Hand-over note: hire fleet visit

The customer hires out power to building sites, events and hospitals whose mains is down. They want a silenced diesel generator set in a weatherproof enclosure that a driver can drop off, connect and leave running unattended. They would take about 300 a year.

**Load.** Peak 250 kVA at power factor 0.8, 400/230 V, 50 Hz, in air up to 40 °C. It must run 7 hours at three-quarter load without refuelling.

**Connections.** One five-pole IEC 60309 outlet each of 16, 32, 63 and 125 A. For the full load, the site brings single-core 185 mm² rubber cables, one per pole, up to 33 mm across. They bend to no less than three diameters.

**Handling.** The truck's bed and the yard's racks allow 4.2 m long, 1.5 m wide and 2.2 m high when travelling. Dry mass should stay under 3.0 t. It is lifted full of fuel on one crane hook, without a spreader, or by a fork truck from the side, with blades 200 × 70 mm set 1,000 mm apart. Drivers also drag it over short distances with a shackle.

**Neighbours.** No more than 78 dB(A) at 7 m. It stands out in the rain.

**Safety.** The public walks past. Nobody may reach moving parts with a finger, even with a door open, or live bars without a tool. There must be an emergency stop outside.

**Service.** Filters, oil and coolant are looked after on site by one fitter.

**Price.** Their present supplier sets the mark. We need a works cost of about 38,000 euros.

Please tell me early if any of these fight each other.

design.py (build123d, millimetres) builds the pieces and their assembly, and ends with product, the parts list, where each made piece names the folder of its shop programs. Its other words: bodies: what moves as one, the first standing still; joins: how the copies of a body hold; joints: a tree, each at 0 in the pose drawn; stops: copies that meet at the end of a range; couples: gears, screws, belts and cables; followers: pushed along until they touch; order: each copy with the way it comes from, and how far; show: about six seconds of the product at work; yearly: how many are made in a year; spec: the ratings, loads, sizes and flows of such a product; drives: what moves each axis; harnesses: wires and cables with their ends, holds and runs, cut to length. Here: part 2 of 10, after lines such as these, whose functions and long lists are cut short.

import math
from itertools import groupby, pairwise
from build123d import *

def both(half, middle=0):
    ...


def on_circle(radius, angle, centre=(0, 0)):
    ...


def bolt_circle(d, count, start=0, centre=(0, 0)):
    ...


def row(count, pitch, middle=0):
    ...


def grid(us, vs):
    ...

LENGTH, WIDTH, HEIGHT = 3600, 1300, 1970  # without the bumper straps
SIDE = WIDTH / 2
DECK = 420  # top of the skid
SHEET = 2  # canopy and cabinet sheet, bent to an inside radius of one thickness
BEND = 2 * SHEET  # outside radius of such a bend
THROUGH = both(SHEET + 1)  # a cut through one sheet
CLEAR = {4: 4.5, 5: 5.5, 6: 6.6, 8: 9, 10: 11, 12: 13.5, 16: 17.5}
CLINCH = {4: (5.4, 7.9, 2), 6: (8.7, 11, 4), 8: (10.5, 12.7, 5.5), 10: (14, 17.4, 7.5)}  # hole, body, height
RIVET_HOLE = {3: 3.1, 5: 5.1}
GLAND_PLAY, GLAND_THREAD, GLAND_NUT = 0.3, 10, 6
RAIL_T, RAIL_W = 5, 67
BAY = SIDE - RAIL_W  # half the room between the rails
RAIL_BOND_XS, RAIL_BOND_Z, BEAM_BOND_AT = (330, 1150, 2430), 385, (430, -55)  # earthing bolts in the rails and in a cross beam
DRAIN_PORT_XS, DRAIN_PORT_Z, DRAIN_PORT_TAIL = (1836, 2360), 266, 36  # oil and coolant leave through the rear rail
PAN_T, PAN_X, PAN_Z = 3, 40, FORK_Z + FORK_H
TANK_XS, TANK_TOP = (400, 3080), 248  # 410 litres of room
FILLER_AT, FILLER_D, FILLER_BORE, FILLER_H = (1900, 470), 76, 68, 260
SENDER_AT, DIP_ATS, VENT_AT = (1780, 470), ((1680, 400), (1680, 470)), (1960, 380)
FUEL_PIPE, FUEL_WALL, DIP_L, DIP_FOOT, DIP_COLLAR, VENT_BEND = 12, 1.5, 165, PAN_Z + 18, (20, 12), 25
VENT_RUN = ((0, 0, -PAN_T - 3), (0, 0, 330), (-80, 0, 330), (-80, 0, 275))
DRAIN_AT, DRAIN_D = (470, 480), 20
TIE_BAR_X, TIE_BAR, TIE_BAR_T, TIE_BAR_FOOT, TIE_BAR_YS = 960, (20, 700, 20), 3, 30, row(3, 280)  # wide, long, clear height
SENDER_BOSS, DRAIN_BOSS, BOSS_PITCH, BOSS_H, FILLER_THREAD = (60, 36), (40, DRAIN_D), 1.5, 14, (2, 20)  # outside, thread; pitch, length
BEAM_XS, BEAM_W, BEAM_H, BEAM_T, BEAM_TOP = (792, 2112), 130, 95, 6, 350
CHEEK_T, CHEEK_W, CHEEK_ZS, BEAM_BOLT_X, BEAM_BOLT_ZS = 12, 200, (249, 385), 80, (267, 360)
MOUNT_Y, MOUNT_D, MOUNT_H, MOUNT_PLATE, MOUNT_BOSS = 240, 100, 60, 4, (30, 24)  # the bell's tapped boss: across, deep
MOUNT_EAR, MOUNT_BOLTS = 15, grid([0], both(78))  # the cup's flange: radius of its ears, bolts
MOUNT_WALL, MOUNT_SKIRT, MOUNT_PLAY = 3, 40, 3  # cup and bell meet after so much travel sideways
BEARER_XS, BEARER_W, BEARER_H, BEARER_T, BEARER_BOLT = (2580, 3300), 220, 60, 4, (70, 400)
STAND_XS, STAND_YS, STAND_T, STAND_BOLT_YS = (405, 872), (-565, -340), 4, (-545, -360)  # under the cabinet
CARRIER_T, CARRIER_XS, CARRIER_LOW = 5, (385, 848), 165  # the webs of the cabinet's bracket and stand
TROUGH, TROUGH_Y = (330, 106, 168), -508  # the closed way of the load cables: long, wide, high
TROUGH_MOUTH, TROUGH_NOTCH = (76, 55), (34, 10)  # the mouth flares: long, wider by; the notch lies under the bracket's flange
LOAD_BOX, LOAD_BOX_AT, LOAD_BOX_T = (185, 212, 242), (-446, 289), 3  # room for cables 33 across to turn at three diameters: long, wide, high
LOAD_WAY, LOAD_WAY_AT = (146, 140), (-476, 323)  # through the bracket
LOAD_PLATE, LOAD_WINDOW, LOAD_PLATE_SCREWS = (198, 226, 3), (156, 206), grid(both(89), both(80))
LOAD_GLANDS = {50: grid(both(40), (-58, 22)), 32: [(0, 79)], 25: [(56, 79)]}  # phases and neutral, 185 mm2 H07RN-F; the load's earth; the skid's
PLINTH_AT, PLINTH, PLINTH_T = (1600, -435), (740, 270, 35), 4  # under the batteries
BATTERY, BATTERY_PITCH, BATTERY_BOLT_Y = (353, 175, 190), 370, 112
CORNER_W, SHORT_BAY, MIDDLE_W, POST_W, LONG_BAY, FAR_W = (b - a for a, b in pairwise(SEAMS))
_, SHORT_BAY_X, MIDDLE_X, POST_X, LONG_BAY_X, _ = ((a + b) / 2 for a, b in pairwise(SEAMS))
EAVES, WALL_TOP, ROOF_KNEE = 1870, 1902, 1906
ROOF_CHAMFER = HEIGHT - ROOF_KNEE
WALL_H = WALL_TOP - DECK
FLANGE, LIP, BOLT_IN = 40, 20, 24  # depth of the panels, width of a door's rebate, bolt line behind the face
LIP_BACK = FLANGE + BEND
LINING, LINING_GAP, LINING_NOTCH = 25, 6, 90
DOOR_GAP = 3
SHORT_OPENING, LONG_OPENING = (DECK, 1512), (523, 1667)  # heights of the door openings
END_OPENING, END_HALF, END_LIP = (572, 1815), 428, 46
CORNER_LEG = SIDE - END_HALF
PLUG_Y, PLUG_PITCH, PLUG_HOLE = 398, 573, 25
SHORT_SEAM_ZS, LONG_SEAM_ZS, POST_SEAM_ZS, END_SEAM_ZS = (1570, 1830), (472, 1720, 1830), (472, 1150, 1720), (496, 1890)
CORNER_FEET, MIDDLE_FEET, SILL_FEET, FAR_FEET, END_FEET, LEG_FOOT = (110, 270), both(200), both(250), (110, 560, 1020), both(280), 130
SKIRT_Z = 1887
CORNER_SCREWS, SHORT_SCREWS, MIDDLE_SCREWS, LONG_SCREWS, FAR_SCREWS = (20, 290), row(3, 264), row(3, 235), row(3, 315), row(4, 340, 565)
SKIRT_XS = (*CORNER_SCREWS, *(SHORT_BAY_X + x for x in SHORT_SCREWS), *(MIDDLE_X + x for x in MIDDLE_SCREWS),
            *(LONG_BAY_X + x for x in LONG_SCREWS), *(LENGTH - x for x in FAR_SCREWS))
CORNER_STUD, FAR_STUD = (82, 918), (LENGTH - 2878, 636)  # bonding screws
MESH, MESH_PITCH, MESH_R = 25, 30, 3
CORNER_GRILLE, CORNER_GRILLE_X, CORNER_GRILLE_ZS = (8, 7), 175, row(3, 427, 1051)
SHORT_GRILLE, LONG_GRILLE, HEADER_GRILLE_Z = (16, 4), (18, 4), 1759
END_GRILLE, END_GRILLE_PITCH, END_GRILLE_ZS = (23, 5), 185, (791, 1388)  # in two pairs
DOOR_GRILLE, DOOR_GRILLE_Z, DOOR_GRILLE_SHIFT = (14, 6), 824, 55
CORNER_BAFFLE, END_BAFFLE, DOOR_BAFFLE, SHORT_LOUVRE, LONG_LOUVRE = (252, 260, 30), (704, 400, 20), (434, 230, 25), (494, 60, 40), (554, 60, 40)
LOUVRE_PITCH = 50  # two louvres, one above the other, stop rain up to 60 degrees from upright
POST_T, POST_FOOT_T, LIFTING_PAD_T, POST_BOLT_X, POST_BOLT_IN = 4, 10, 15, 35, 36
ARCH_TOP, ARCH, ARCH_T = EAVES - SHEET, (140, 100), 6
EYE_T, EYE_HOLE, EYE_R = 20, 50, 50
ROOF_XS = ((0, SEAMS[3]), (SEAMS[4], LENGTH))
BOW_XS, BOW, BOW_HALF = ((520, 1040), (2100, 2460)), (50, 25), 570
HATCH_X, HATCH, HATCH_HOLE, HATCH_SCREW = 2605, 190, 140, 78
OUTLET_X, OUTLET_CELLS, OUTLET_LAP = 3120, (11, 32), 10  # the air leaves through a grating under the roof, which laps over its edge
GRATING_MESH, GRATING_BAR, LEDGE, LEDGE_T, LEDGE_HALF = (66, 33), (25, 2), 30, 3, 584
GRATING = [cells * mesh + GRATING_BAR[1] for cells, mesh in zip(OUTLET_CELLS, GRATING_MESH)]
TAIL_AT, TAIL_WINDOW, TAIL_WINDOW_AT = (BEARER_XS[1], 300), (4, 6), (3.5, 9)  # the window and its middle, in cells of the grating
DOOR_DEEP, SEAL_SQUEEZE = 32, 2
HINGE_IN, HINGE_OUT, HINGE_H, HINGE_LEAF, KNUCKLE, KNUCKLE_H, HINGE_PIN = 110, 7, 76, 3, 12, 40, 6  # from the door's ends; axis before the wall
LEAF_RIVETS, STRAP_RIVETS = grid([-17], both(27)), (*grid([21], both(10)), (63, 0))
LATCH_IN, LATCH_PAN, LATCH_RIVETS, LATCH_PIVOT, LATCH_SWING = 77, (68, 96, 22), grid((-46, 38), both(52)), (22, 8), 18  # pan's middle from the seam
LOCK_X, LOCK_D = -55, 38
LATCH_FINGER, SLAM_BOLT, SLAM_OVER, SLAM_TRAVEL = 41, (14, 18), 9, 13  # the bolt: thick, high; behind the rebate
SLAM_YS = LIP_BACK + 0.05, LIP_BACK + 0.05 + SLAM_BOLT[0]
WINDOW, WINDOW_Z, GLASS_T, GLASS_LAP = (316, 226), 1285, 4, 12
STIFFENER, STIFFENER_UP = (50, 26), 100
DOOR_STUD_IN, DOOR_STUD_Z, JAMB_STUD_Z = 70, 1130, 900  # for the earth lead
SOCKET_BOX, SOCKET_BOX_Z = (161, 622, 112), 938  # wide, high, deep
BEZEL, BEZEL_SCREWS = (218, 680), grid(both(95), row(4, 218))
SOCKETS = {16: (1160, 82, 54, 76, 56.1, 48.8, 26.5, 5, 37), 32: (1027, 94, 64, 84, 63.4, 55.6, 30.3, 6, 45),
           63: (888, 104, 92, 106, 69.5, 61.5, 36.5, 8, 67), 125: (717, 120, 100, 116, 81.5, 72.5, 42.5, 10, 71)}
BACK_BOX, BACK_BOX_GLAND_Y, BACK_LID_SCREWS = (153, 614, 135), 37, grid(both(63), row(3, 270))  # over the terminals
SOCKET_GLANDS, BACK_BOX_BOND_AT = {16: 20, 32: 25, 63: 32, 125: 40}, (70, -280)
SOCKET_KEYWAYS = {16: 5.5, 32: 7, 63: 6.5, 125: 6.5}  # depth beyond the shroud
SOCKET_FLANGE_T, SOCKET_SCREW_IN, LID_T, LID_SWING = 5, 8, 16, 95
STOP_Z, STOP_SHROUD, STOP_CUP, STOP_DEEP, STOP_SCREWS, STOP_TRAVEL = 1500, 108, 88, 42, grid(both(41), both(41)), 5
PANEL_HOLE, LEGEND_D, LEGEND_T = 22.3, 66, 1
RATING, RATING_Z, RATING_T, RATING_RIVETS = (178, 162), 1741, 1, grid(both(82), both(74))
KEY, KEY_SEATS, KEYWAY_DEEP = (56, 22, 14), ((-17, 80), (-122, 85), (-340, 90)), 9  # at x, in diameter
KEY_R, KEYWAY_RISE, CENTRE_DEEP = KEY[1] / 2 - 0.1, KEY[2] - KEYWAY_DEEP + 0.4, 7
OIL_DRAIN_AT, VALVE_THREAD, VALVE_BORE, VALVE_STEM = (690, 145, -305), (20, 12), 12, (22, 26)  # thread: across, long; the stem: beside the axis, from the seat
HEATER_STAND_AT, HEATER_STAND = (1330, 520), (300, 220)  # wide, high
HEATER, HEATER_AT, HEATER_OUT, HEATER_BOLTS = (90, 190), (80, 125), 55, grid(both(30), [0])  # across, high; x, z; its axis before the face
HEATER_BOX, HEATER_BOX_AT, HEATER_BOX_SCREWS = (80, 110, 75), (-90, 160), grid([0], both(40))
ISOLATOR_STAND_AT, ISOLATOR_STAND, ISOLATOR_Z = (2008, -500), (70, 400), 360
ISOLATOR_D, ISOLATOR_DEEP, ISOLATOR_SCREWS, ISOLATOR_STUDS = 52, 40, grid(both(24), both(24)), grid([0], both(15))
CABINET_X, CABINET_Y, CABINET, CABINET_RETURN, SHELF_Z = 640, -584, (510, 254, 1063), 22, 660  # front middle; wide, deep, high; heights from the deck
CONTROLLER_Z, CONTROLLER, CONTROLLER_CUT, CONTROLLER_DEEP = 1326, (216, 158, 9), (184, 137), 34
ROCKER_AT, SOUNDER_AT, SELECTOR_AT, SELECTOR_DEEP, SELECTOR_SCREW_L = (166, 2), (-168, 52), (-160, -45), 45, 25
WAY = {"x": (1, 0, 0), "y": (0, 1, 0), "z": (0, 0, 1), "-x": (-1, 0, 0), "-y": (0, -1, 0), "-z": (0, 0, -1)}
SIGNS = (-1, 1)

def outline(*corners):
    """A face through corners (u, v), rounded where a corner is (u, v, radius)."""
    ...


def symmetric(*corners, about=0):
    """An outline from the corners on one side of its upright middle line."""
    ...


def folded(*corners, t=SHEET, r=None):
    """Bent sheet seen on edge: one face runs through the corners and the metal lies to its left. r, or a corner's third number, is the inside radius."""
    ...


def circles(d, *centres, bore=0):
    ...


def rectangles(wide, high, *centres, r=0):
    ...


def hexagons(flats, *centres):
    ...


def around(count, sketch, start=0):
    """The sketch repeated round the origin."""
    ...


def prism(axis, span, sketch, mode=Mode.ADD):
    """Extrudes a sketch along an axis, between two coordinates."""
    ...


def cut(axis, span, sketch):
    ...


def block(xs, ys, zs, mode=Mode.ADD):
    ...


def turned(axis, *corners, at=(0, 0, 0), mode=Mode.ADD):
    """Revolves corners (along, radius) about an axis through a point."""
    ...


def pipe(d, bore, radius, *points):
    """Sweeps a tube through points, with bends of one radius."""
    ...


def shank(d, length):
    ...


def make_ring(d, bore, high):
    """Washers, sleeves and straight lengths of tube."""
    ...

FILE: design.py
def make_tank_top():
    long, low = TANK_XS[1] - TANK_XS[0], PAN_Z + PAN_T - TANK_TOP
    with BuildPart() as part:
        prism("y", both(BAY), folded((long, low), (long, 0), (0, 0), (0, low), t=PAN_T))
        for d, ats in ((FILLER_BORE, [FILLER_AT]), (40, [SENDER_AT]), (FUEL_PIPE + 1, DIP_ATS), (FUEL_PIPE, [VENT_AT])):
            cut("z", (-PAN_T, 0), circles(d, *[(x - TANK_XS[0], y) for x, y in ats]))
    return part.part


def make_tank_baffle():
    high = TANK_TOP - PAN_Z - 2 * PAN_T
    with BuildPart() as part:
        prism("x", both(PAN_T / 2), symmetric((BAY - 35, 0), (BAY - 1, 35), (BAY - 1, high - 35), (BAY - 35, high)))
        cut("x", both(PAN_T / 2), circles(60, *grid(row(4, 260), [high / 2])))
    return part.part


def make_filler_neck():
    inner, outer = FILLER_BORE / 2, FILLER_D / 2
    with BuildPart() as part:
        turned("z", (0, inner), (0, outer), (FILLER_H - 1.5, outer), (FILLER_H, outer - 1.5), (FILLER_H, inner))
    return part.part


def make_filler_cap():
    with BuildPart() as part:
        turned("z", (0, 0), (0, FILLER_D / 2), (-18, FILLER_D / 2), (-18, 45), (8, 45, 4), (8, 0))
        prism("z", (8, 22), rectangles(76, 12, r=5))
    return part.part


def make_dip_pipe():
    return make_ring(FUEL_PIPE, FUEL_PIPE - 2 * FUEL_WALL, DIP_L)


def make_tank_vent():
    with BuildPart() as part:
        pipe(FUEL_PIPE, FUEL_PIPE - 2 * FUEL_WALL, VENT_BEND, *VENT_RUN)
    return part.part


def make_dip_collar():
    return make_ring(DIP_COLLAR[0], FUEL_PIPE, DIP_COLLAR[1])


def make_sender_boss():  # tapped M36 x 1.5
    return make_ring(*SENDER_BOSS, BOSS_H)


def make_fuel_sender():
    with BuildPart() as part:
        turned("z", (26, 0), (26, 20, 3), (0, 20), (0, 18), (-12, 18), (-12, 6), (-40, 6), (-40, 15), (-70, 15), (-70, 6), (-140, 6), (-140, 0))
        prism("z", (0, 10), hexagons(46))
    return part.part


def make_drain_boss():  # tapped M20 x 1.5
    return make_ring(*DRAIN_BOSS, BOSS_H)


def make_drain_plug():
    with BuildPart() as part:
        prism("z", (0, 3), circles(27))
        prism("z", (3, 12), hexagons(19))
        shank(DRAIN_D, 14)
    return part.part


def make_drain_port():
    """A hose tail inside the rail, a screw cap outside"""
    with BuildPart() as part:
        turned("z", (-DRAIN_PORT_TAIL, 0), (-DRAIN_PORT_TAIL, 8), (-8, 8), (-8, DRAIN_D / 2), (12, DRAIN_D / 2), (12, 13), (26, 13, 2), (26, 0))
        prism("z", (0, 8), hexagons(27))
        cut("z", (-DRAIN_PORT_TAIL, 22), circles(VALVE_BORE))
    return part.part


def channel(wide, high, t, r=None):
    """A channel lying on its legs, its back on v = 0."""
    return folded((wide / 2, -high), (wide / 2, 0), (-wide / 2, 0), (-wide / 2, -high), t=t, r=r)


def mount_holes():
    return [(u, y + v) for y in both(MOUNT_Y) for u, v in MOUNT_BOLTS]


def make_cross_beam():
    with BuildPart() as part:
        prism("y", both(BAY - CHEEK_T), channel(BEAM_W, BEAM_H, BEAM_T, r=8))
        cut("z", (-BEAM_T, 0), circles(CLINCH[10][0], *mount_holes()))
        cut("x", (0, BEAM_W), circles(CLINCH[10][0], BEAM_BOND_AT))
    return part.part


def make_beam_cheek():
    with BuildPart() as part:
        block(both(CHEEK_W / 2), both(CHEEK_T / 2), [z - BEAM_TOP for z in CHEEK_ZS])
        cut("y", both(CHEEK_T / 2), circles(12, *grid(both(BEAM_BOLT_X), [z - BEAM_TOP for z in BEAM_BOLT_ZS])))  # tapped M12
    return part.part


def make_bearer():
    with BuildPart() as part:
        prism("y", both(BAY), channel(BEARER_W, BEARER_H, BEARER_T))
        cut("z", (-BEARER_T, 0), circles(CLINCH[10][0], *grid(*map(both, BEARER_BOLT))))
    return part.part


def make_cabinet_stand():
    """Stands on the alternator's cross beam. The origin lies on the deck, over its web"""
    low = BEAM_TOP - DECK
    with BuildPart() as part:
        prism("y", STAND_YS, folded((-40, low), (0, low), (0, -CARRIER_T), (45, -CARRIER_T), t=CARRIER_T))
        cut("z", (-CARRIER_T, 0), circles(CLEAR[8], *grid([STAND_XS[1] - CARRIER_XS[1]], STAND_BOLT_YS)))
    return part.part


def make_cabinet_bracket():
    """Stands out from the front rail behind a rib, clear of the tank, between the cable box and the trough"""
    with BuildPart() as part:
        prism("y", (-BAY, STAND_YS[1]), folded((37, 0), (0, 0), (0, CARRIER_LOW - DECK), t=CARRIER_T))
        cut("x", (0, CARRIER_T), rectangles(*LOAD_WAY, (LOAD_WAY_AT[0], LOAD_WAY_AT[1] - DECK), r=8))
        cut("z", (-CARRIER_T, 0), circles(CLEAR[8], *grid([STAND_XS[0] - CARRIER_XS[0]], STAND_BOLT_YS)))
    return part.part


def make_cable_box():
    """Carries the gland plate of the load cables, and is open toward the bracket. The origin is the middle of its face"""
    long, wide, high = LOAD_BOX
    with BuildPart() as part:
        prism("x", both(wide / 2), channel(high, long, LOAD_BOX_T))
        cut("z", (-LOAD_BOX_T, 0), rectangles(*LOAD_WINDOW, r=8))
        cut("z", (-LOAD_BOX_T, 0), circles(6, *LOAD_PLATE_SCREWS))  # tapped M6
    return part.part


def make_cable_box_side():
    (long, _, high), t = LOAD_BOX, LOAD_BOX_T
    with BuildPart() as part:
        prism("x", both(t / 2), symmetric((high / 2 - t, -long), (high / 2 - t, -t, t + 1)))
    return part.part


def trough_edge():
    """The inner side of the trough, seen from above."""
    (long, wide, _), (run, flare) = TROUGH, TROUGH_MOUTH
    return (long - BEND, wide / 2), (run, wide / 2), (SHEET, wide / 2 + flare)


def make_cable_trough():
    """Closes the room under the load bars. The origin is the middle of its floor's open end"""
    long, wide, high = TROUGH
    with BuildPart() as part:
        prism("x", (0, long - BEND), folded((-wide / 2, high), (-wide / 2, 0), (0, 0)))
        prism("y", (BEND - wide / 2, wide / 2), folded((0, 0), (long, 0), (long, high)))
        prism("z", (0, SHEET), outline((0, 0), (long - BEND, 0), *trough_edge(), (0, wide / 2 + TROUGH_MOUTH[1])))
        block((0, TROUGH_NOTCH[0]), both(wide), (high - TROUGH_NOTCH[1], high), Mode.SUBTRACT)
    return part.part


def make_trough_side():
    """Stands on the trough's floor, as so deep a channel leaves the brake's punch no room"""
    high, (_, knee, mouth) = TROUGH[2], trough_edge()
    with BuildPart() as part:
        prism("z", (SHEET, high), folded(*trough_edge()))
        with Locations(Plane((*mouth, high), x_dir=Vector(knee) - Vector(mouth), z_dir=WAY["z"])):
            Box(2.5 * TROUGH_NOTCH[0], 2 * BEND, 2 * TROUGH_NOTCH[1], mode=Mode.SUBTRACT)
    return part.part


def make_load_gland_plate():
    """Aluminium, so that no steel lies round a single phase"""
    wide, high, t = LOAD_PLATE
    with BuildPart() as part:
        prism("z", (0, t), rectangles(wide, high, r=5))
        for size, ats in LOAD_GLANDS.items():
            cut("z", (0, t), circles(size + GLAND_PLAY, *ats))
        cut("z", (0, t), circles(CLEAR[6], *LOAD_PLATE_SCREWS))
    return part.part


def make_battery_plinth():
    long, wide, high = PLINTH
    with BuildPart() as part:
        prism("x", both(long / 2), channel(wide, high, PLINTH_T))
        cut("z", (-PLINTH_T, 0), circles(8, *grid(both(BATTERY_PITCH / 2), both(BATTERY_BOLT_Y))))  # tapped M8
    return part.part


def stand(wide, high):
    """An upright on the tank; its face looks toward -y"""
    prism("x", both(wide / 2), folded((0, high), (0, 0), (45, 0), t=STAND_T))


def make_heater_stand():
    with BuildPart() as part:
        stand(*HEATER_STAND)
        for d, (x, z), screws in ((CLEAR[8], HEATER_AT, HEATER_BOLTS), (CLEAR[6], HEATER_BOX_AT, HEATER_BOX_SCREWS)):
            cut("y", (0, STAND_T), circles(d, *[(x + u, z + v) for u, v in screws]))
    return part.part


def make_tie_bar():
    """Carries the heater's supply across the tank"""
    wide, long, high = TIE_BAR
    half, toe = long / 2, long / 2 + TIE_BAR_FOOT
    with BuildPart() as part:
        prism("x", both(wide / 2), folded((-toe, 0), (-half, 0), (-half, high), (half, high), (half, 0), (toe, 0), t=TIE_BAR_T))
    return part.part


def make_isolator_stand():
    with BuildPart() as part:
        stand(*ISOLATOR_STAND)
        cut("y", (0, STAND_T), circles(ISOLATOR_D + 1, (0, ISOLATOR_Z)))
        cut("y", (0, STAND_T), circles(4, *[(u, ISOLATOR_Z + v) for u, v in ISOLATOR_SCREWS]))  # tapped M4
    return part.part


def mount_cup(bore):
    prism("z", (0, MOUNT_SKIRT), circles(bore + 2 * MOUNT_WALL))
    cut("z", (MOUNT_PLATE, MOUNT_SKIRT), circles(bore))


def make_mount_plate():
    """A cup whose flange is bolted from above: with its two bolts out and the foot jacked clear, a mount slides off the beam"""
    bore, tip = MOUNT_D + 2 * MOUNT_PLAY, MOUNT_BOLTS[1][1] + MOUNT_EAR
    with BuildPart() as part:
        mount_cup(bore)
        prism("z", (0, MOUNT_PLATE), symmetric((MOUNT_EAR, -tip, MOUNT_EAR), (bore / 2, 0), (MOUNT_EAR, tip, MOUNT_EAR)))
        cut("z", (0, MOUNT_PLATE), circles(CLEAR[10], *MOUNT_BOLTS))
    return part.part


def make_mount_bell():
    """Reaches over the cup, so that the set can't sway"""
    with BuildPart() as part:
        mount_cup(MOUNT_D + 4 * MOUNT_PLAY + 2 * MOUNT_WALL)
        prism("z", (0, MOUNT_BOSS[1]), circles(MOUNT_BOSS[0]))
        cut("z", (0, MOUNT_BOSS[1]), circles(16))  # tapped M16
    return part.part


def make_mount_rubber():
    with BuildPart() as part:
        prism("z", (MOUNT_PLATE, MOUNT_H - MOUNT_PLATE), circles(MOUNT_D))
        cut("z", (MOUNT_H - MOUNT_BOSS[1], MOUNT_H), circles(MOUNT_BOSS[0]))
    return part.part


def make_earth_lug():  # lug M12, 95 mm2
    with BuildPart() as part:
        prism("y", (-4, 0), symmetric((14, 14, 13), (14, -28)))
        cut("y", (-4, 0), circles(13))
        turned("z", (-20, 0), (-20, 3), (-30, 10), (-62, 10), (-62, 6.75), (-32, 6.75), (-32, 0), at=(0, -5, 0))
    return part.part


# ---------------------------------------------------------------- canopy
# A wall piece has its outer face on y = 0, y pointing inward, and z = 0 at the deck.


def above(*heights):
    return [z - DECK for z in heights]


def grille(size, *centres):
    columns, rows = size
    return rectangles(MESH, MESH, *[at for u, v in centres for at in grid(row(columns, MESH_PITCH, u), row(rows, MESH_PITCH, v))], r=MESH_R)


def grille_foot(size, z):
    """The height at which the baffle behind a grille starts."""
    return z - size[1] * MESH_PITCH / 2 - 5


def tray(wide, zs, deep):
    """A face with all four edges folded back."""
    half, (low, high) = wide / 2, zs
    prism("z", (low + BEND, high - BEND), folded((-half, deep), (-half, 0), (half, 0), (half, deep)))
    prism("x", both(half - BEND), folded((deep, high), (0, high), (0, low), (deep, low)))


def seam_holes(span, zs, d=CLEAR[8]):
    cut("x", span, circles(d, *grid([BOLT_IN], above(*zs))))


def foot_holes(*centres):
    cut("z", (0, SHEET), circles(CLEAR[8], *centres))


def skirt_holes(xs):
    cut("y", (0, SHEET), circles(CLINCH[6][0], *grid(xs, above(SKIRT_Z))))


def gable():
    """Knee and shoulder of the roof's underside, as (distance in from the wall, height)."""
    inset = SHEET * math.tan(math.radians(22.5))
    return (0, ROOF_KNEE - inset), (ROOF_CHAMFER - SHEET + inset, HEIGHT - SHEET)


def corner_panel(wide, opening, seam_zs, feet, screws, stud, grilles, mirrored):
    """Wraps round a corner: the side leg runs along x to a door, the end leg along y to the end cover."""
    (door_low, door_high), (cover_low, cover_high) = above(*opening), above(*END_OPENING)
    (_, knee), (shoulder, ridge) = gable()
    knee, ridge = above(knee, ridge)
    with BuildPart() as part:
        prism("z", (BEND, WALL_H - BEND), folded((FLANGE, CORNER_LEG), (0, CORNER_LEG), (0, 0), (wide, 0), (wide, FLANGE)))
        prism("x", (FLANGE + BEND, wide - BEND), folded((FLANGE, WALL_H), (0, WALL_H), (0, 0), (FLANGE, 0)))
        prism("y", (BEND + SHEET, CORNER_LEG - BEND), folded((0, FLANGE), (0, 0), (FLANGE, 0)))
        prism("z", (WALL_H - BEND, ridge), folded((FLANGE, CORNER_LEG), (0, CORNER_LEG), (0, CORNER_LEG / 2)))
        prism("x", (0, SHEET), outline((BEND, WALL_H - BEND), (BEND, knee + BEND - 0.5), (shoulder + 0.5, ridge), (CORNER_LEG / 2, ridge), (CORNER_LEG / 2, WALL_H - BEND)))
        prism("z", (door_low + BEND, door_high - 1), folded((wide, BOLT_IN), (wide, LIP_BACK - SHEET), (wide + LIP, LIP_BACK - SHEET)))
        prism("z", (cover_low + 1, cover_high - 1), folded((LIP_BACK - SHEET, CORNER_LEG + END_LIP), (LIP_BACK - SHEET, CORNER_LEG), (BOLT_IN, CORNER_LEG)))
        seam_holes((wide - SHEET, wide), seam_zs)
        cut("y", (CORNER_LEG - SHEET, CORNER_LEG), circles(CLEAR[8], *grid([BOLT_IN], above(*END_SEAM_ZS))))
        cut("x", (FLANGE, LIP_BACK), circles(CLINCH[6][0], *grid([SIDE - PLUG_Y], row(3, PLUG_PITCH, (cover_low + cover_high) / 2))))
        foot_holes((BOLT_IN, LEG_FOOT), *grid(feet, [BOLT_IN]))
        skirt_holes(screws)
        cut("y", THROUGH, circles(CLEAR[6], (stud[0], stud[1] - DECK)))
        cut("y", THROUGH, circles(RIVET_HOLE[5], *[(wide + DOOR_GAP / 2 + u, (door_low + door_high) / 2 + z + v) for z in hinge_heights(opening) for u, v in LEAF_RIVETS]))
        if grilles:
            cut("y", THROUGH, grille(CORNER_GRILLE, *grid([CORNER_GRILLE_X], above(*CORNER_GRILLE_ZS))))
        if mirrored:
            mirror(about=Plane.YZ, mode=Mode.REPLACE)
    return part.part


def make_front_intake_corner():
    return corner_panel(CORNER_W, SHORT_OPENING, SHORT_SEAM_ZS, CORNER_FEET, CORNER_SCREWS, CORNER_STUD, grilles=True, mirrored=False)


def make_rear_intake_corner():
    return corner_panel(CORNER_W, SHORT_OPENING, SHORT_SEAM_ZS, CORNER_FEET, CORNER_SCREWS, CORNER_STUD, grilles=True, mirrored=True)


def make_front_discharge_panel():
    return corner_panel(FAR_W, LONG_OPENING, LONG_SEAM_ZS, FAR_FEET, FAR_SCREWS, FAR_STUD, grilles=False, mirrored=True)


def make_rear_discharge_panel():
    return corner_panel(FAR_W, LONG_OPENING, LONG_SEAM_ZS, FAR_FEET, FAR_SCREWS, FAR_STUD, grilles=False, mirrored=False)


def header(wide, opening, seam_zs, screws, holes):
    low = opening[1] - DECK
    with BuildPart() as part:
        tray(wide, (low, WALL_H), FLANGE)
        prism("x", both(wide / 2 - LIP - 1), folded((BOLT_IN, low), (LIP_BACK - SHEET, low), (LIP_BACK - SHEET, low - LIP)))
        seam_holes(both(wide / 2), seam_zs, CLINCH[8][0])
        skirt_holes(screws)
        cut("y", THROUGH, grille(holes, (0, HEADER_GRILLE_Z - DECK)))
    return part.part


def make_short_header():
    return header(SHORT_BAY, SHORT_OPENING, SHORT_SEAM_ZS, SHORT_SCREWS, SHORT_GRILLE)


def make_long_header():
    return header(LONG_BAY, LONG_OPENING, LONG_SEAM_ZS[1:], LONG_SCREWS, LONG_GRILLE)


def make_sill():
    high = LONG_OPENING[0] - DECK
    with BuildPart() as part:
        tray(LONG_BAY, (0, high), FLANGE)
        prism("x", both(LONG_BAY / 2 - LIP - 1), folded((LIP_BACK - SHEET, high + LIP), (LIP_BACK - SHEET, high), (BOLT_IN, high)))
        seam_holes(both(LONG_BAY / 2), LONG_SEAM_ZS[:1], CLINCH[8][0])
        foot_holes(*grid(SILL_FEET, [BOLT_IN]))
    return part.part


def middle_panel(sockets):
    half, face = MIDDLE_W / 2, (0, SHEET)
    with BuildPart() as part:
        tray(MIDDLE_W, (0, WALL_H), FLANGE)
        prism("z", (BEND, SHORT_OPENING[1] - DECK - 1), folded((-half - LIP, LIP_BACK - SHEET), (-half, LIP_BACK - SHEET), (-half, BOLT_IN)))
        seam_holes((-half, 0), SHORT_SEAM_ZS)
        seam_holes((0, half), POST_SEAM_ZS)
        foot_holes(*grid(MIDDLE_FEET, [BOLT_IN]))
        skirt_holes(MIDDLE_SCREWS)
        if sockets:
            cut("y", face, rectangles(SOCKET_BOX[0] + 4, SOCKET_BOX[1] + 4, (0, SOCKET_BOX_Z - DECK), r=2))
            cut("y", face, circles(CLINCH[6][0], *[(u, SOCKET_BOX_Z - DECK + v) for u, v in BEZEL_SCREWS]))
            cut("y", face, circles(STOP_CUP + 1, (0, STOP_Z - DECK)))
            cut("y", face, circles(CLINCH[4][0], *[(u, STOP_Z - DECK + v) for u, v in STOP_SCREWS]))
            cut("y", face, circles(RIVET_HOLE[3], *[(u, RATING_Z - DECK + v) for u, v in RATING_RIVETS]))
        else:
            mirror(about=Plane.YZ, mode=Mode.REPLACE)
    return part.part


def make_socket_panel():
    return middle_panel(sockets=True)


def make_rear_middle_panel():
    return middle_panel(sockets=False)


def make_end_sill():
    with BuildPart() as part:
        tray(2 * END_HALF, (0, END_OPENING[0] - DECK), FLANGE)
        seam_holes(both(END_HALF), END_SEAM_ZS[:1], CLINCH[8][0])
        foot_holes(*grid(END_FEET, [BOLT_IN]))
    return part.part


def make_end_header():
    low, high = above(END_OPENING[1], HEIGHT - SHEET)
    with BuildPart() as part:
        tray(2 * END_HALF, (low, high), FLANGE)
        seam_holes(both(END_HALF), END_SEAM_ZS[1:], CLINCH[8][0])
        cut("z", (high - SHEET, high), circles(CLINCH[6][0], *grid(END_FEET, [BOLT_IN])))
    return part.part


def end_cover(grilles):
    half, back = END_HALF - DOOR_GAP, LIP_BACK - SHEET
    low, high = above(END_OPENING[0] + DOOR_GAP, END_OPENING[1] - DOOR_GAP)
    bolts = grid(both(PLUG_Y), row(3, PLUG_PITCH, (low + high) / 2))
    with BuildPart() as part:
        prism("z", (low + BEND, high - BEND), folded((END_LIP - END_HALF, back), (-half, back), (-half, 0), (half, 0), (half, back), (END_HALF - END_LIP, back)))
        prism("x", both(half - BEND), folded((LINING, high), (0, high), (0, low), (LINING, low)))
        cut("y", (0, SHEET), circles(PLUG_HOLE, *bolts))  # a socket reaches the bolts through these
        cut("y", (FLANGE, back), circles(CLEAR[6] + 1, *bolts))
        if grilles:
            cut("y", THROUGH, grille(END_GRILLE, *[(0, z) for pair in above(*END_GRILLE_ZS) for z in row(2, END_GRILLE_PITCH, pair)]))
    return part.part


def make_intake_cover():
    return end_cover(grilles=True)


def make_discharge_cover():
    return end_cover(grilles=False)


def baffle_height(size):
    return size[1] / math.cos(math.radians(size[2]))


def baffle(wide, long, angle, top=None):
    """A plate that leans in from the foot of a grille between two cheeks: air goes over it, sound and rain don't."""
    slope, half = math.radians(angle), wide / 2
    with BuildPart() as part:
        lean = Plane((0, 6, 0), x_dir=(1, 0, 0), z_dir=(0, math.sin(slope), math.cos(slope)))
        extrude(lean * channel(wide, long, SHEET), amount=long, dir=lean.z_dir)
        block(both(half), (0, long), (-long, top or 2 * long), Mode.INTERSECT)
    return part.part


def make_corner_baffle():
    return baffle(*CORNER_BAFFLE)


def make_end_baffle():
    return baffle(*END_BAFFLE)


def make_door_baffle():
    return baffle(*DOOR_BAFFLE)


def make_short_louvre():
    return baffle(*SHORT_LOUVRE, top=LOUVRE_PITCH - SHEET)


def make_long_louvre():
    return baffle(*LONG_LOUVRE, top=LOUVRE_PITCH - SHEET)


def make_hole_plug():
    stem, barb = PLUG_HOLE / 2 - 0.05, PLUG_HOLE / 2 + 0.45
    with BuildPart() as part:
        turned("z", (1.5, 0), (1.5, 15, 1), (0, 15), (0, stem), (-SHEET, stem), (-SHEET - 0.4, barb), (-3.8, barb), (-9.5, stem - 0.5), (-9.5, stem - 1.3), (0, stem - 1.3), (0, 0))
        cut("z", (-9.5, -0.8), around(6, rectangles(6, 2.3, (stem, 0))))
    return part.part


def lining(xs, zs, bolts=(), windows=()):
    """Sound-absorbing foam, notched round the bolts"""
    with BuildPart() as part:
        block(xs, both(LINING / 2), zs)
        if bolts:
            cut("y", both(LINING / 2), circles(LINING_NOTCH, *bolts))
        for window in windows:
            cut("y", both(LINING / 2), window)
    return part.part


def baffle_window(size, u, foot):
    high = baffle_height(size) + 16
    return rectangles(size[0] + 8, high, (u, foot - 4 + high / 2))


def make_corner_lining():
    edge = CORNER_LEG - LINING_GAP
    return lining((LIP_BACK, edge), (LIP, WALL_H - 60), [(edge, END_SEAM_ZS[0] - DECK), (LEG_FOOT, LIP / 2)])


def make_discharge_lining():
    edge, hinges = FAR_W - LINING_GAP, [sum(LONG_OPENING) / 2 + z for z in hinge_heights(LONG_OPENING)]
    return lining((LINING_GAP, edge), (LINING_GAP, EAVES - DECK), [*grid([edge], above(*LONG_SEAM_ZS, *hinges)), *grid(FAR_FEET, [0]), (FAR_STUD[0], FAR_STUD[1] - DECK)])


def middle_lining(*windows):
    half = MIDDLE_W / 2 - LINING_GAP
    return lining(both(half), (LINING_GAP, EAVES - DECK), [*grid([-half], above(*SHORT_SEAM_ZS)), *grid([half], above(*POST_SEAM_ZS)), *grid(MIDDLE_FEET, [0])], windows)


def make_socket_panel_lining():
    return middle_lining(rectangles(BEZEL[0], BEZEL[1], (0, SOCKET_BOX_Z - DECK)), rectangles(STOP_SHROUD, STOP_SHROUD, (0, STOP_Z - DECK)),
                         circles(20, *[(u, RATING_Z - DECK + v) for u, v in RATING_RIVETS]))


def make_rear_middle_lining():
    return middle_lining()


def make_header_lining():
    return lining(both(SHORT_BAY / 2 - 50), above(SHORT_OPENING[1] + LINING_GAP, grille_foot(SHORT_GRILLE, HEADER_GRILLE_Z)))

def cover_lining(*windows):
    return lining(both(END_HALF - END_LIP - 2), above(END_OPENING[0] + 10, END_OPENING[1] - 10), windows=windows)


def make_intake_cover_lining():
    return cover_lining(*[baffle_window(END_BAFFLE, 0, z) for z in end_baffle_feet()])


def make_discharge_cover_lining():
    return cover_lining()


def end_baffle_feet():
    return [grille_foot(END_GRILLE, z - END_GRILLE_PITCH / 2) for z in above(*END_GRILLE_ZS)]


# ---------------------------------------------------------------- lifting arch and roof


def make_post():
    half = POST_W / 2
    with BuildPart() as part:
        prism("z", (0, ARCH_TOP - DECK), folded((-half, RAIL_W), (-half, 0), (half, 0), (half, RAIL_W), t=POST_T))
        cut("x", both(half), circles(8, *grid([BOLT_IN], above(*POST_SEAM_ZS))))  # tapped M8
    return part.part


def make_post_foot():
    half = POST_W / 2 - POST_T
    with BuildPart() as part:
        prism("z", (0, POST_FOOT_T), symmetric((half - 6, POST_T), (half, POST_T + 6), (half, RAIL_W)))
        cut("z", (0, POST_FOOT_T), circles(CLEAR[16], *grid(both(POST_BOLT_X), [POST_BOLT_IN])))
    return part.part


def make_door_stop():  # the post's rebate
    with BuildPart() as part:
        prism("z", both((LONG_OPENING[1] - LONG_OPENING[0]) / 2 - 1), folded((0, LIP), (0, 0), (LIP, 0)))
    return part.part


def make_lifting_beam():
    wide, high = ARCH
    with BuildPart() as part:
        prism("y", both(SIDE - POST_T), rectangles(wide, high, r=2 * ARCH_T))
        cut("y", both(SIDE), rectangles(wide - 2 * ARCH_T, high - 2 * ARCH_T, r=ARCH_T))
    return part.part


def make_lifting_eye():
    half, high = ARCH[0] / 2 - 2 * ARCH_T, HEIGHT - ARCH_TOP
    with BuildPart() as part:
        prism("y", both(EYE_T / 2), symmetric((half, 0), (EYE_R, high, EYE_R)))
        cut("y", both(EYE_T / 2), circles(EYE_HOLE, (0, high - EYE_R)))
    return part.part


def make_roof_gutter():
    """Floor of the gap between the roofs; its upturned sides close their ends."""
    half, inside = POST_W / 2 + SHEET, SIDE - FLANGE - 1
    (_, knee), (shoulder, ridge) = gable()
    knee, ridge, wall = (z - ARCH_TOP for z in (knee, ridge, WALL_TOP))
    with BuildPart() as part:
        prism("y", both(SIDE - shoulder - 1), folded((-half, ridge), (-half, 0), (half, 0), (half, ridge)))
        prism("y", both(inside), folded((-half, wall), (-half, 0), (half, 0), (half, wall)))
        for s in SIGNS:
            prism("x", (s * half, s * (half - SHEET)), symmetric((SIDE - 1, wall), (SIDE - 1, knee), (SIDE - shoulder - 1, ridge)))
        block(both(half - BEND), both(SIDE), (0, SHEET))
        cut("z", (0, SHEET), rectangles(ARCH[0] - 4 * ARCH_T + 0.4, EYE_T + 20, r=5))  # its rim lies on the beam's flat, and is seal welded all round
    return part.part


def roof_sheet(xs):
    """The origin lies on the ridge, at the roof's first end."""
    out, (start, end) = SIDE + SHEET, xs
    half = [(out, EAVES - HEIGHT), (out, -ROOF_CHAMFER), (out - ROOF_CHAMFER, 0)]
    prism("x", (0, end - start), folded(*half, *[(-y, z) for y, z in reversed(half)]))
    cut("y", both(out), circles(CLEAR[6] + 1, *[(x - start, SKIRT_Z - HEIGHT) for x in SKIRT_XS if start < x < end]))
    cut("z", (-SHEET, 0), circles(CLEAR[6] + 1, *grid([x - start for x in (BOLT_IN, LENGTH - BOLT_IN) if start < x < end], END_FEET)))


def make_intake_roof():
    with BuildPart() as part:
        roof_sheet(ROOF_XS[0])
    return part.part


def make_discharge_roof():
    start, top = ROOF_XS[1][0], THROUGH
    with BuildPart() as part:
        roof_sheet(ROOF_XS[1])
        cut("z", top, circles(HATCH_HOLE, (HATCH_X - start, 0)))
        cut("z", top, circles(CLINCH[6][0], *grid(both(HATCH_SCREW, HATCH_X - start), both(HATCH_SCREW))))
        cut("z", top, rectangles(*[v - 2 * OUTLET_LAP for v in GRATING], (OUTLET_X - start, 0), r=20))
    return part.part


def make_roof_bow():
    with BuildPart() as part:
        prism("y", both(BOW_HALF), channel(*BOW, SHEET))
    return part.part


def make_outlet_grating():
    """Its bearing bars run along x, from ledge to ledge"""
    (deep, t), cells = GRATING_BAR, grid(*map(row, OUTLET_CELLS, GRATING_MESH))
    (long, wide), (u, v) = ([n * mesh for n, mesh in zip(counts, GRATING_MESH)] for counts in (TAIL_WINDOW, TAIL_WINDOW_AT))
    with BuildPart() as part:
        prism("z", (-deep, 0), rectangles(*GRATING))
        cut("z", (-deep, 0), rectangles(long - t, wide - t, (u, v)))
        cut("z", (-deep, 0), rectangles(*[mesh - t for mesh in GRATING_MESH], *[(x, y) for x, y in cells if abs(x - u) > long / 2 or abs(y - v) > wide / 2]))
    return part.part


def make_outlet_ledge():
    """A Z across the roof, from shoulder to shoulder; the origin lies under the roof over its web"""
    with BuildPart() as part:
        prism("y", both(LEDGE_HALF), folded((LEDGE, 0), (0, 0), (0, -GRATING_BAR[0]), (-LEDGE, -GRATING_BAR[0]), t=LEDGE_T))
    return part.part


def roof_lining(long):
    with BuildPart() as part:
        block(both(long / 2), both(BOW_HALF), (-LINING, 0))
    return part.part


def make_intake_roof_lining():
    return roof_lining(430)


def make_engine_roof_lining():
    return roof_lining(300)


def make_coolant_hatch():
    with BuildPart() as part:
        prism("z", (0, SHEET), rectangles(HATCH, HATCH, r=12))
        cut("z", (0, SHEET), circles(CLEAR[6], *grid(both(HATCH_SCREW), both(HATCH_SCREW))))
    return part.part


# ---------------------------------------------------------------- doors
# The origin is the middle of the outer face; hand 1 has the latch on the right.


def door_size(bay, opening):
    return bay - 2 * DOOR_GAP, opening[1] - opening[0] - 2 * DOOR_GAP


def hinge_heights(opening):
    return both((opening[1] - opening[0]) / 2 - DOOR_GAP - HINGE_IN)


def strap_rivets(bay, opening, hand):
    return [(hand * (u + DOOR_GAP / 2 - bay / 2), z + v) for z in hinge_heights(opening) for u, v in STRAP_RIVETS]


def door_stud_at(bay, opening, hand):
    return hand * (DOOR_STUD_IN - bay / 2), DOOR_STUD_Z - sum(opening) / 2


def door_grille_at(opening, hand):
    return -hand * DOOR_GRILLE_SHIFT, DOOR_GRILLE_Z - sum(opening) / 2


def door(bay, opening, hand, window=False):
    wide, high = door_size(bay, opening)
    latch = bay / 2 - LATCH_IN
    with BuildPart() as part:
        tray(wide, both(high / 2), DOOR_DEEP)
        cut("y", THROUGH, rectangles(LATCH_PAN[0] + 1, LATCH_PAN[1] + 1, (hand * latch, 0), r=8))
        cut("y", THROUGH, circles(RIVET_HOLE[5], *strap_rivets(bay, opening, hand), *[(hand * (latch + u), v) for u, v in LATCH_RIVETS]))
        if window:
            cut("y", THROUGH, rectangles(*WINDOW, (0, WINDOW_Z - sum(opening) / 2), r=14))
        else:
            cut("y", THROUGH, grille(DOOR_GRILLE, door_grille_at(opening, hand)))
    return part.part


def make_control_door():
    return door(SHORT_BAY, SHORT_OPENING, 1, window=True)


def make_front_engine_door():
    return door(LONG_BAY, LONG_OPENING, -1)


def make_alternator_door():
    return door(SHORT_BAY, SHORT_OPENING, -1)


def make_rear_engine_door():
    return door(LONG_BAY, LONG_OPENING, 1)


def door_lining(bay, opening, window=False):
    wide, high = door_size(bay, opening)
    u, v = door_grille_at(opening, 1)
    windows = [rectangles(160, 130, (bay / 2 - LATCH_IN, 0)), rectangles(150, 44, *grid([-wide / 2], hinge_heights(opening))),
               rectangles(2 * DOOR_STUD_IN, 36, (-wide / 2 + 30, door_stud_at(bay, opening, 1)[1]))]
    if window:  # and room for the selector and the sounder
        windows += [rectangles(WINDOW[0] + 2 * GLASS_LAP + 2, WINDOW[1] + 2 * GLASS_LAP + 2, (0, WINDOW_Z - sum(opening) / 2)),
                    rectangles(60, 150, (CABINET_X + SELECTOR_AT[0] - SHORT_BAY_X, CONTROLLER_Z - sum(opening) / 2))]
    else:
        windows += [baffle_window(DOOR_BAFFLE, u, grille_foot(DOOR_GRILLE, v)), rectangles(SHORT_BAY - 96, STIFFENER[0] + 4, (0, STIFFENER_UP))]
    return lining(both(wide / 2 - LINING_GAP), both(high / 2 - LINING_GAP), windows=windows)


def make_control_door_lining():
    return door_lining(SHORT_BAY, SHORT_OPENING, window=True)


def make_alternator_door_lining():
    return door_lining(SHORT_BAY, SHORT_OPENING)


def make_engine_door_lining():
    return door_lining(LONG_BAY, LONG_OPENING)


def make_door_stiffener():
    with BuildPart() as part:
        prism("x", both(SHORT_BAY / 2 - 50), channel(*STIFFENER, SHEET))
    return part.part


def make_window_pane():
    with BuildPart() as part:
        prism("y", (0, GLASS_T), rectangles(WINDOW[0] + 2 * GLASS_LAP, WINDOW[1] + 2 * GLASS_LAP, r=10))
    return part.part


def door_seal(bay, opening):
    """A door without a sill is sealed on three sides"""
    half, (low, high), deep = bay / 2 - 1, both((opening[1] - opening[0]) / 2 - 1), (DOOR_DEEP - SEAL_SQUEEZE, LIP_BACK - SHEET)
    with BuildPart() as part:
        block(both(half), deep, (low, high))
        block(both(half - LIP + 2), both(LIP_BACK), (low + LIP - 2 if opening[0] > DECK else low, high - LIP + 2), Mode.SUBTRACT)
    return part.part


def make_short_door_seal():
    return door_seal(SHORT_BAY, SHORT_OPENING)


def make_long_door_seal():
    return door_seal(LONG_BAY, LONG_OPENING)


def make_hinge_leaf():
    """The origin lies on the wall under the pin; x points to the door. The humps of leaf and strap meet when it is fully open."""
    axis = (0, -HINGE_OUT)
    with BuildPart() as part:
        prism("y", (-HINGE_LEAF, 0), outline((0, -HINGE_H / 2), (0, HINGE_H / 2), (-25, HINGE_H / 2, 6), (-25, -HINGE_H / 2, 6)))
        block((-12, 0), (-HINGE_OUT, 0), both(KNUCKLE_H / 2))
        prism("z", both(HINGE_H / 2), circles(KNUCKLE, axis))
        block(both(KNUCKLE / 2 + 0.5), both(20), both(KNUCKLE_H / 2 + 0.1), Mode.SUBTRACT)
        prism("z", both(HINGE_H / 2), circles(HINGE_PIN, axis))
        cut("y", (-HINGE_LEAF, 0), circles(RIVET_HOLE[5], *LEAF_RIVETS))
    return part.part


def make_hinge_strap():
    half, axis = KNUCKLE_H / 2, (0, -HINGE_OUT)
    with BuildPart() as part:
        prism("y", (-HINGE_LEAF, 0), outline((8, -half), (42, -half, 80), (76, -10, 11), (76, 10, 11), (42, half, 80), (8, half)))
        prism("z", both(half), outline(axis, (12, -HINGE_OUT), (12, 0), (8, 0), (0, -2)))
        prism("z", both(half), circles(KNUCKLE, axis))
        cut("z", both(half), circles(HINGE_PIN + 0.1, axis))
        cut("y", (-HINGE_LEAF, 0), circles(RIVET_HOLE[5], *STRAP_RIVETS))
    return part.part


def make_latch_pan():
    """The origin is the middle of the pan on the door's face; x points to the door's edge."""
    wide, high, deep = LATCH_PAN
    with BuildPart() as part:
        prism("y", (-3, 0), outline((47, -61, 14), (47, 61, 14), (-56, 61, 18), (-84, 0, 30), (-56, -61, 18)))
        fillet(part.edges().group_by(Axis.Y)[0], 2)
        prism("y", (0, deep), rectangles(wide, high, r=8))
        cut("y", (-3, deep - 2), rectangles(wide - 4, high - 4, r=6))
        block((2, 30), (deep, LIP_BACK), both(8))
        block((-2, 50), (LIP_BACK - 3, SLAM_YS[1] + 3), both(SLAM_BOLT[1] / 2 + 3))  # guide of the bolt
        block((0.9, 50), (SLAM_YS[0] - 0.05, SLAM_YS[1] + 0.05), both(SLAM_BOLT[1] / 2 + 0.05), Mode.SUBTRACT)
        block((5, 27), (deep - 2, SLAM_YS[0]), both(4.5), Mode.SUBTRACT)  # the finger swings here
        cut("z", both(high / 2), circles(6.1, LATCH_PIVOT))
        cut("y", (-3, 0), circles(RIVET_HOLE[5], *LATCH_RIVETS))
    return part.part


def make_latch_lock():
    with BuildPart() as part:
        turned("-y", (3, 0), (3, LOCK_D / 2), (12, LOCK_D / 2 - 1, 3), (12, 0), at=(LOCK_X, 0, 0))
        block((LOCK_X - 24, LOCK_X), (-8, -3), both(7))  # hinge of the dust cap
    return part.part


def make_latch_paddle():
    u, v = LATCH_PIVOT
    with BuildPart() as part:
        prism("y", (-3, 0), rectangles(38, 84, (u - 15, 0), r=5))
        prism("z", both(LATCH_PAN[1] / 2 - 2.1), outline((u - 5, -1), (u + 4, -1), (u + 4, v + 4, 3.5), (u - 5, v + 4, 3.5)))
        prism("z", both(LATCH_PAN[1] / 2), circles(6, LATCH_PIVOT))
        block(both(2, u), (v, v + LATCH_FINGER), both(4))  # the finger that draws the bolt
        prism("z", both(4), circles(6, (u, v + LATCH_FINGER)))
    return part.part


def make_latch_bolt():
    """Sprung outward. Its bevel lets the door be slammed, and the small ramp draws it onto the seal"""
    (front, back), tip, finger = SLAM_YS, LATCH_IN - LIP + SLAM_OVER, LATCH_PIVOT[0] - 3
    with BuildPart() as part:
        prism("z", both(SLAM_BOLT[1] / 2), outline((finger - 5, front), (tip - 4, front), (tip, front + 2.2), (tip, front + 2.7), (tip - 9.5, back), (finger - 5, back)))
        block((finger, finger + 7 + SLAM_TRAVEL), SLAM_YS, both(4.2), Mode.SUBTRACT)
    return part.part


# ---------------------------------------------------------------- sockets, stop button, rating plate


def socket_screws(amps):
    half = SOCKETS[amps][3] / 2 - SOCKET_SCREW_IN
    return grid(both(half), both(half))


def make_socket_box():
    """The origin is the middle of the floor's back; y points outward."""
    wide, high, deep = SOCKET_BOX
    with BuildPart() as part:
        tray(wide, both(high / 2), deep)
        for amps, (z, _, _, _, shroud, *_) in SOCKETS.items():
            cut("y", THROUGH, circles(round(shroud) + 2, (0, z - SOCKET_BOX_Z)))
            cut("y", THROUGH, circles(4, *[(u, z - SOCKET_BOX_Z + v) for u, v in socket_screws(amps)]))  # tapped M4
    return part.part


def make_socket_bezel():
    with BuildPart() as part:
        prism("y", (-SHEET, 0), rectangles(*BEZEL, r=3))
        cut("y", THROUGH, rectangles(SOCKET_BOX[0] - 2 * SHEET, SOCKET_BOX[1] - 2 * SHEET, r=1))
        cut("y", THROUGH, circles(CLEAR[6], *BEZEL_SCREWS))
    return part.part


def make_socket_back_box():
    """The origin is the middle of its back; y points toward the sockets"""
    wide, high, deep = BACK_BOX
    with BuildPart() as part:
        tray(wide, both(high / 2), deep)
        cut("y", THROUGH, rectangles(wide - 44, high - 50, r=8))
        cut("y", THROUGH, circles(4, *BACK_LID_SCREWS))  # tapped M4
        cut("x", (0, wide), circles(CLINCH[6][0], BACK_BOX_BOND_AT))
        for amps, size in SOCKET_GLANDS.items():
            cut("x", (0, wide), circles(size + GLAND_PLAY, (BACK_BOX_GLAND_Y, SOCKETS[amps][0] - SOCKET_BOX_Z)))
    return part.part


def make_back_box_lid():
    with BuildPart() as part:
        prism("y", (-SHEET, 0), rectangles(BACK_BOX[0] - 2 * BEND, BACK_BOX[1] - 2 * BEND, r=4))
        cut("y", THROUGH, circles(CLEAR[4], *BACK_LID_SCREWS))
    return part.part


def lid_pivot(amps):
    _, ring, rise, *_ = SOCKETS[amps]
    return ring / 2 + 4, rise - LID_T - 6


def make_socket(amps):
    """CEE socket; the flange seats on z = 0 and y points up."""
    _, ring, rise, flange, shroud, inside, circle, pin, deep = SOCKETS[amps]
    mouth, (up, out), key = rise - LID_T, lid_pivot(amps), shroud / 2 + SOCKET_KEYWAYS[amps]
    with BuildPart() as part:
        prism("z", (0, SOCKET_FLANGE_T), rectangles(flange, flange, r=7))
        prism("z", (0, mouth), circles(shroud + 10))
        prism("z", (-0.6 * deep, 0), circles(round(shroud) + 1.6))  # terminals
        block(both(18), (shroud / 2, up + 4), (out - 6, out + 4))
        block(both(12.1), (shroud / 2 + 5.5, up + 4), (out - 6, out + 4), Mode.SUBTRACT)
        prism("x", both(18), circles(3, (up, out)))
        block(both(6), (-key - 2.5, 0), (0, mouth))
        cut("z", (mouth - deep - 0.5, mouth), circles(shroud + 1.2, bore=inside - 2))
        block(both(3.6), (-key, 1 - shroud / 2), (mouth - deep - 0.5, mouth), Mode.SUBTRACT)  # keyway
        earth, *lives = bolt_circle(circle, 5, -90)
        cut("z", (mouth - deep - 2, mouth), circles(pin + 0.2, *lives))
        cut("z", (mouth - deep - 2, mouth), circles(pin + 2.2, earth))
        cut("z", (0, SOCKET_FLANGE_T), circles(CLEAR[4], *socket_screws(amps)))
    return part.part


def make_socket_lid(amps):
    _, ring, rise, *_ = SOCKETS[amps]
    mouth, (up, out) = rise - LID_T, lid_pivot(amps)
    with BuildPart() as part:
        turned("z", (mouth, 0), (mouth, 0.42 * ring), (mouth + 3, 0.42 * ring), (mouth + 3, 0.33 * ring), (rise - 3, 0.33 * ring), (rise - 3, 0.35 * ring), (rise, 0.35 * ring, 2), (rise, 0))
        prism("x", both(12), outline((0, mouth), (up - 3.5, mouth), (up - 3.5, out - 3.5, 3), (up + 3.5, out - 3.5, 3), (up + 3.5, mouth + 3, 3), (0, mouth + 3)))
        cut("x", both(12), circles(3.1, (up, out)))
    return part.part


def make_lid_ring(amps):
    """The bayonet ring that turns on the lid."""
    _, ring, rise, *_ = SOCKETS[amps]
    foot = rise - LID_T + 3
    with BuildPart() as part:
        turned("z", (foot, 0.33 * ring), (foot, ring / 2), (rise - 1, ring / 2, 3), (rise - 1, 0.35 * ring), (rise - 3, 0.35 * ring), (rise - 3, 0.33 * ring))
        prism("z", (foot, rise - 4), around(2, rectangles(8, 5, (ring / 2, 0))))
    return part.part


def make_stop_shroud():
    half, cup = STOP_SHROUD / 2, STOP_CUP / 2
    corners = [on_circle((half - 3) * math.sqrt(2), a) + (13,) if a % 90 else on_circle(half + 1, a) + (300,) for a in range(0, 360, 45)]
    with BuildPart() as part:
        prism("z", (0, 4), outline(*corners))
        prism("z", (-STOP_DEEP - SHEET, 0), circles(STOP_CUP))
        turned("z", (4, 0), (4, cup), (0, cup - 3), (-STOP_DEEP, cup - 6, 5), (-STOP_DEEP, 0), mode=Mode.SUBTRACT)
        cut("z", (-STOP_DEEP - SHEET, 0), circles(PANEL_HOLE))
        cut("z", (0, 4), circles(CLEAR[4], *STOP_SCREWS))
    return part.part


def make_stop_body():  # 22 mm device
    with BuildPart() as part:
        turned("z", (5, 0), (5, 9.15), (11, 9.15), (11, 14.75, 1.2), (LEGEND_T, 14.75), (LEGEND_T, 11), (-13, 11), (-13, 0))
    return part.part


def make_stop_head():
    with BuildPart() as part:
        turned("z", (5 + STOP_TRAVEL, 0), (5 + STOP_TRAVEL, 9), (20, 9), (20, 20, 1.5), (39, 20, 9.5), (39, 0))
    return part.part


def make_device_nut():
    with BuildPart() as part:
        prism("z", (-SHEET - 6, -SHEET), circles(29, bore=22))
        cut("z", (-SHEET - 6, -SHEET), circles(2.9, *bolt_circle(29, 12)))
    return part.part


def contact_blocks(top, deep, count):
    with BuildPart() as part:
        prism("z", (top - 6, top + 4), rectangles(29.5, 29.5, r=2))
        cut("z", (top, top + 4), circles(22))  # grips the barrel
        prism("z", (-deep, top - 6), rectangles(9.7, 38, *grid(row(count, 10), [0])))
        cut("z", (-deep, 2 - deep), circles(6.5, *grid(row(count, 10), both(14))))  # terminal screws
        cut("z", (6 - deep, 10.5 - deep), rectangles(4.5, 12, *grid(row(count, 10), both(19))))  # wire entries
    return part.part


def make_stop_contacts():
    return contact_blocks(-13, 47, 2)


def make_rating_plate():
    with BuildPart() as part:
        prism("y", (-RATING_T, 0), rectangles(*RATING, r=4))
        cut("y", THROUGH, circles(RIVET_HOLE[3], *RATING_RIVETS))
    return part.part


# ---------------------------------------------------------------- alternator
# Its axis is x. Cores and coils are centred on their origin; the other pieces count from the engine's housing face.


def keyway(span, d):
    block(span, both(KEY[1] / 2), (0, d / 2 + KEYWAY_RISE), Mode.SUBTRACT)
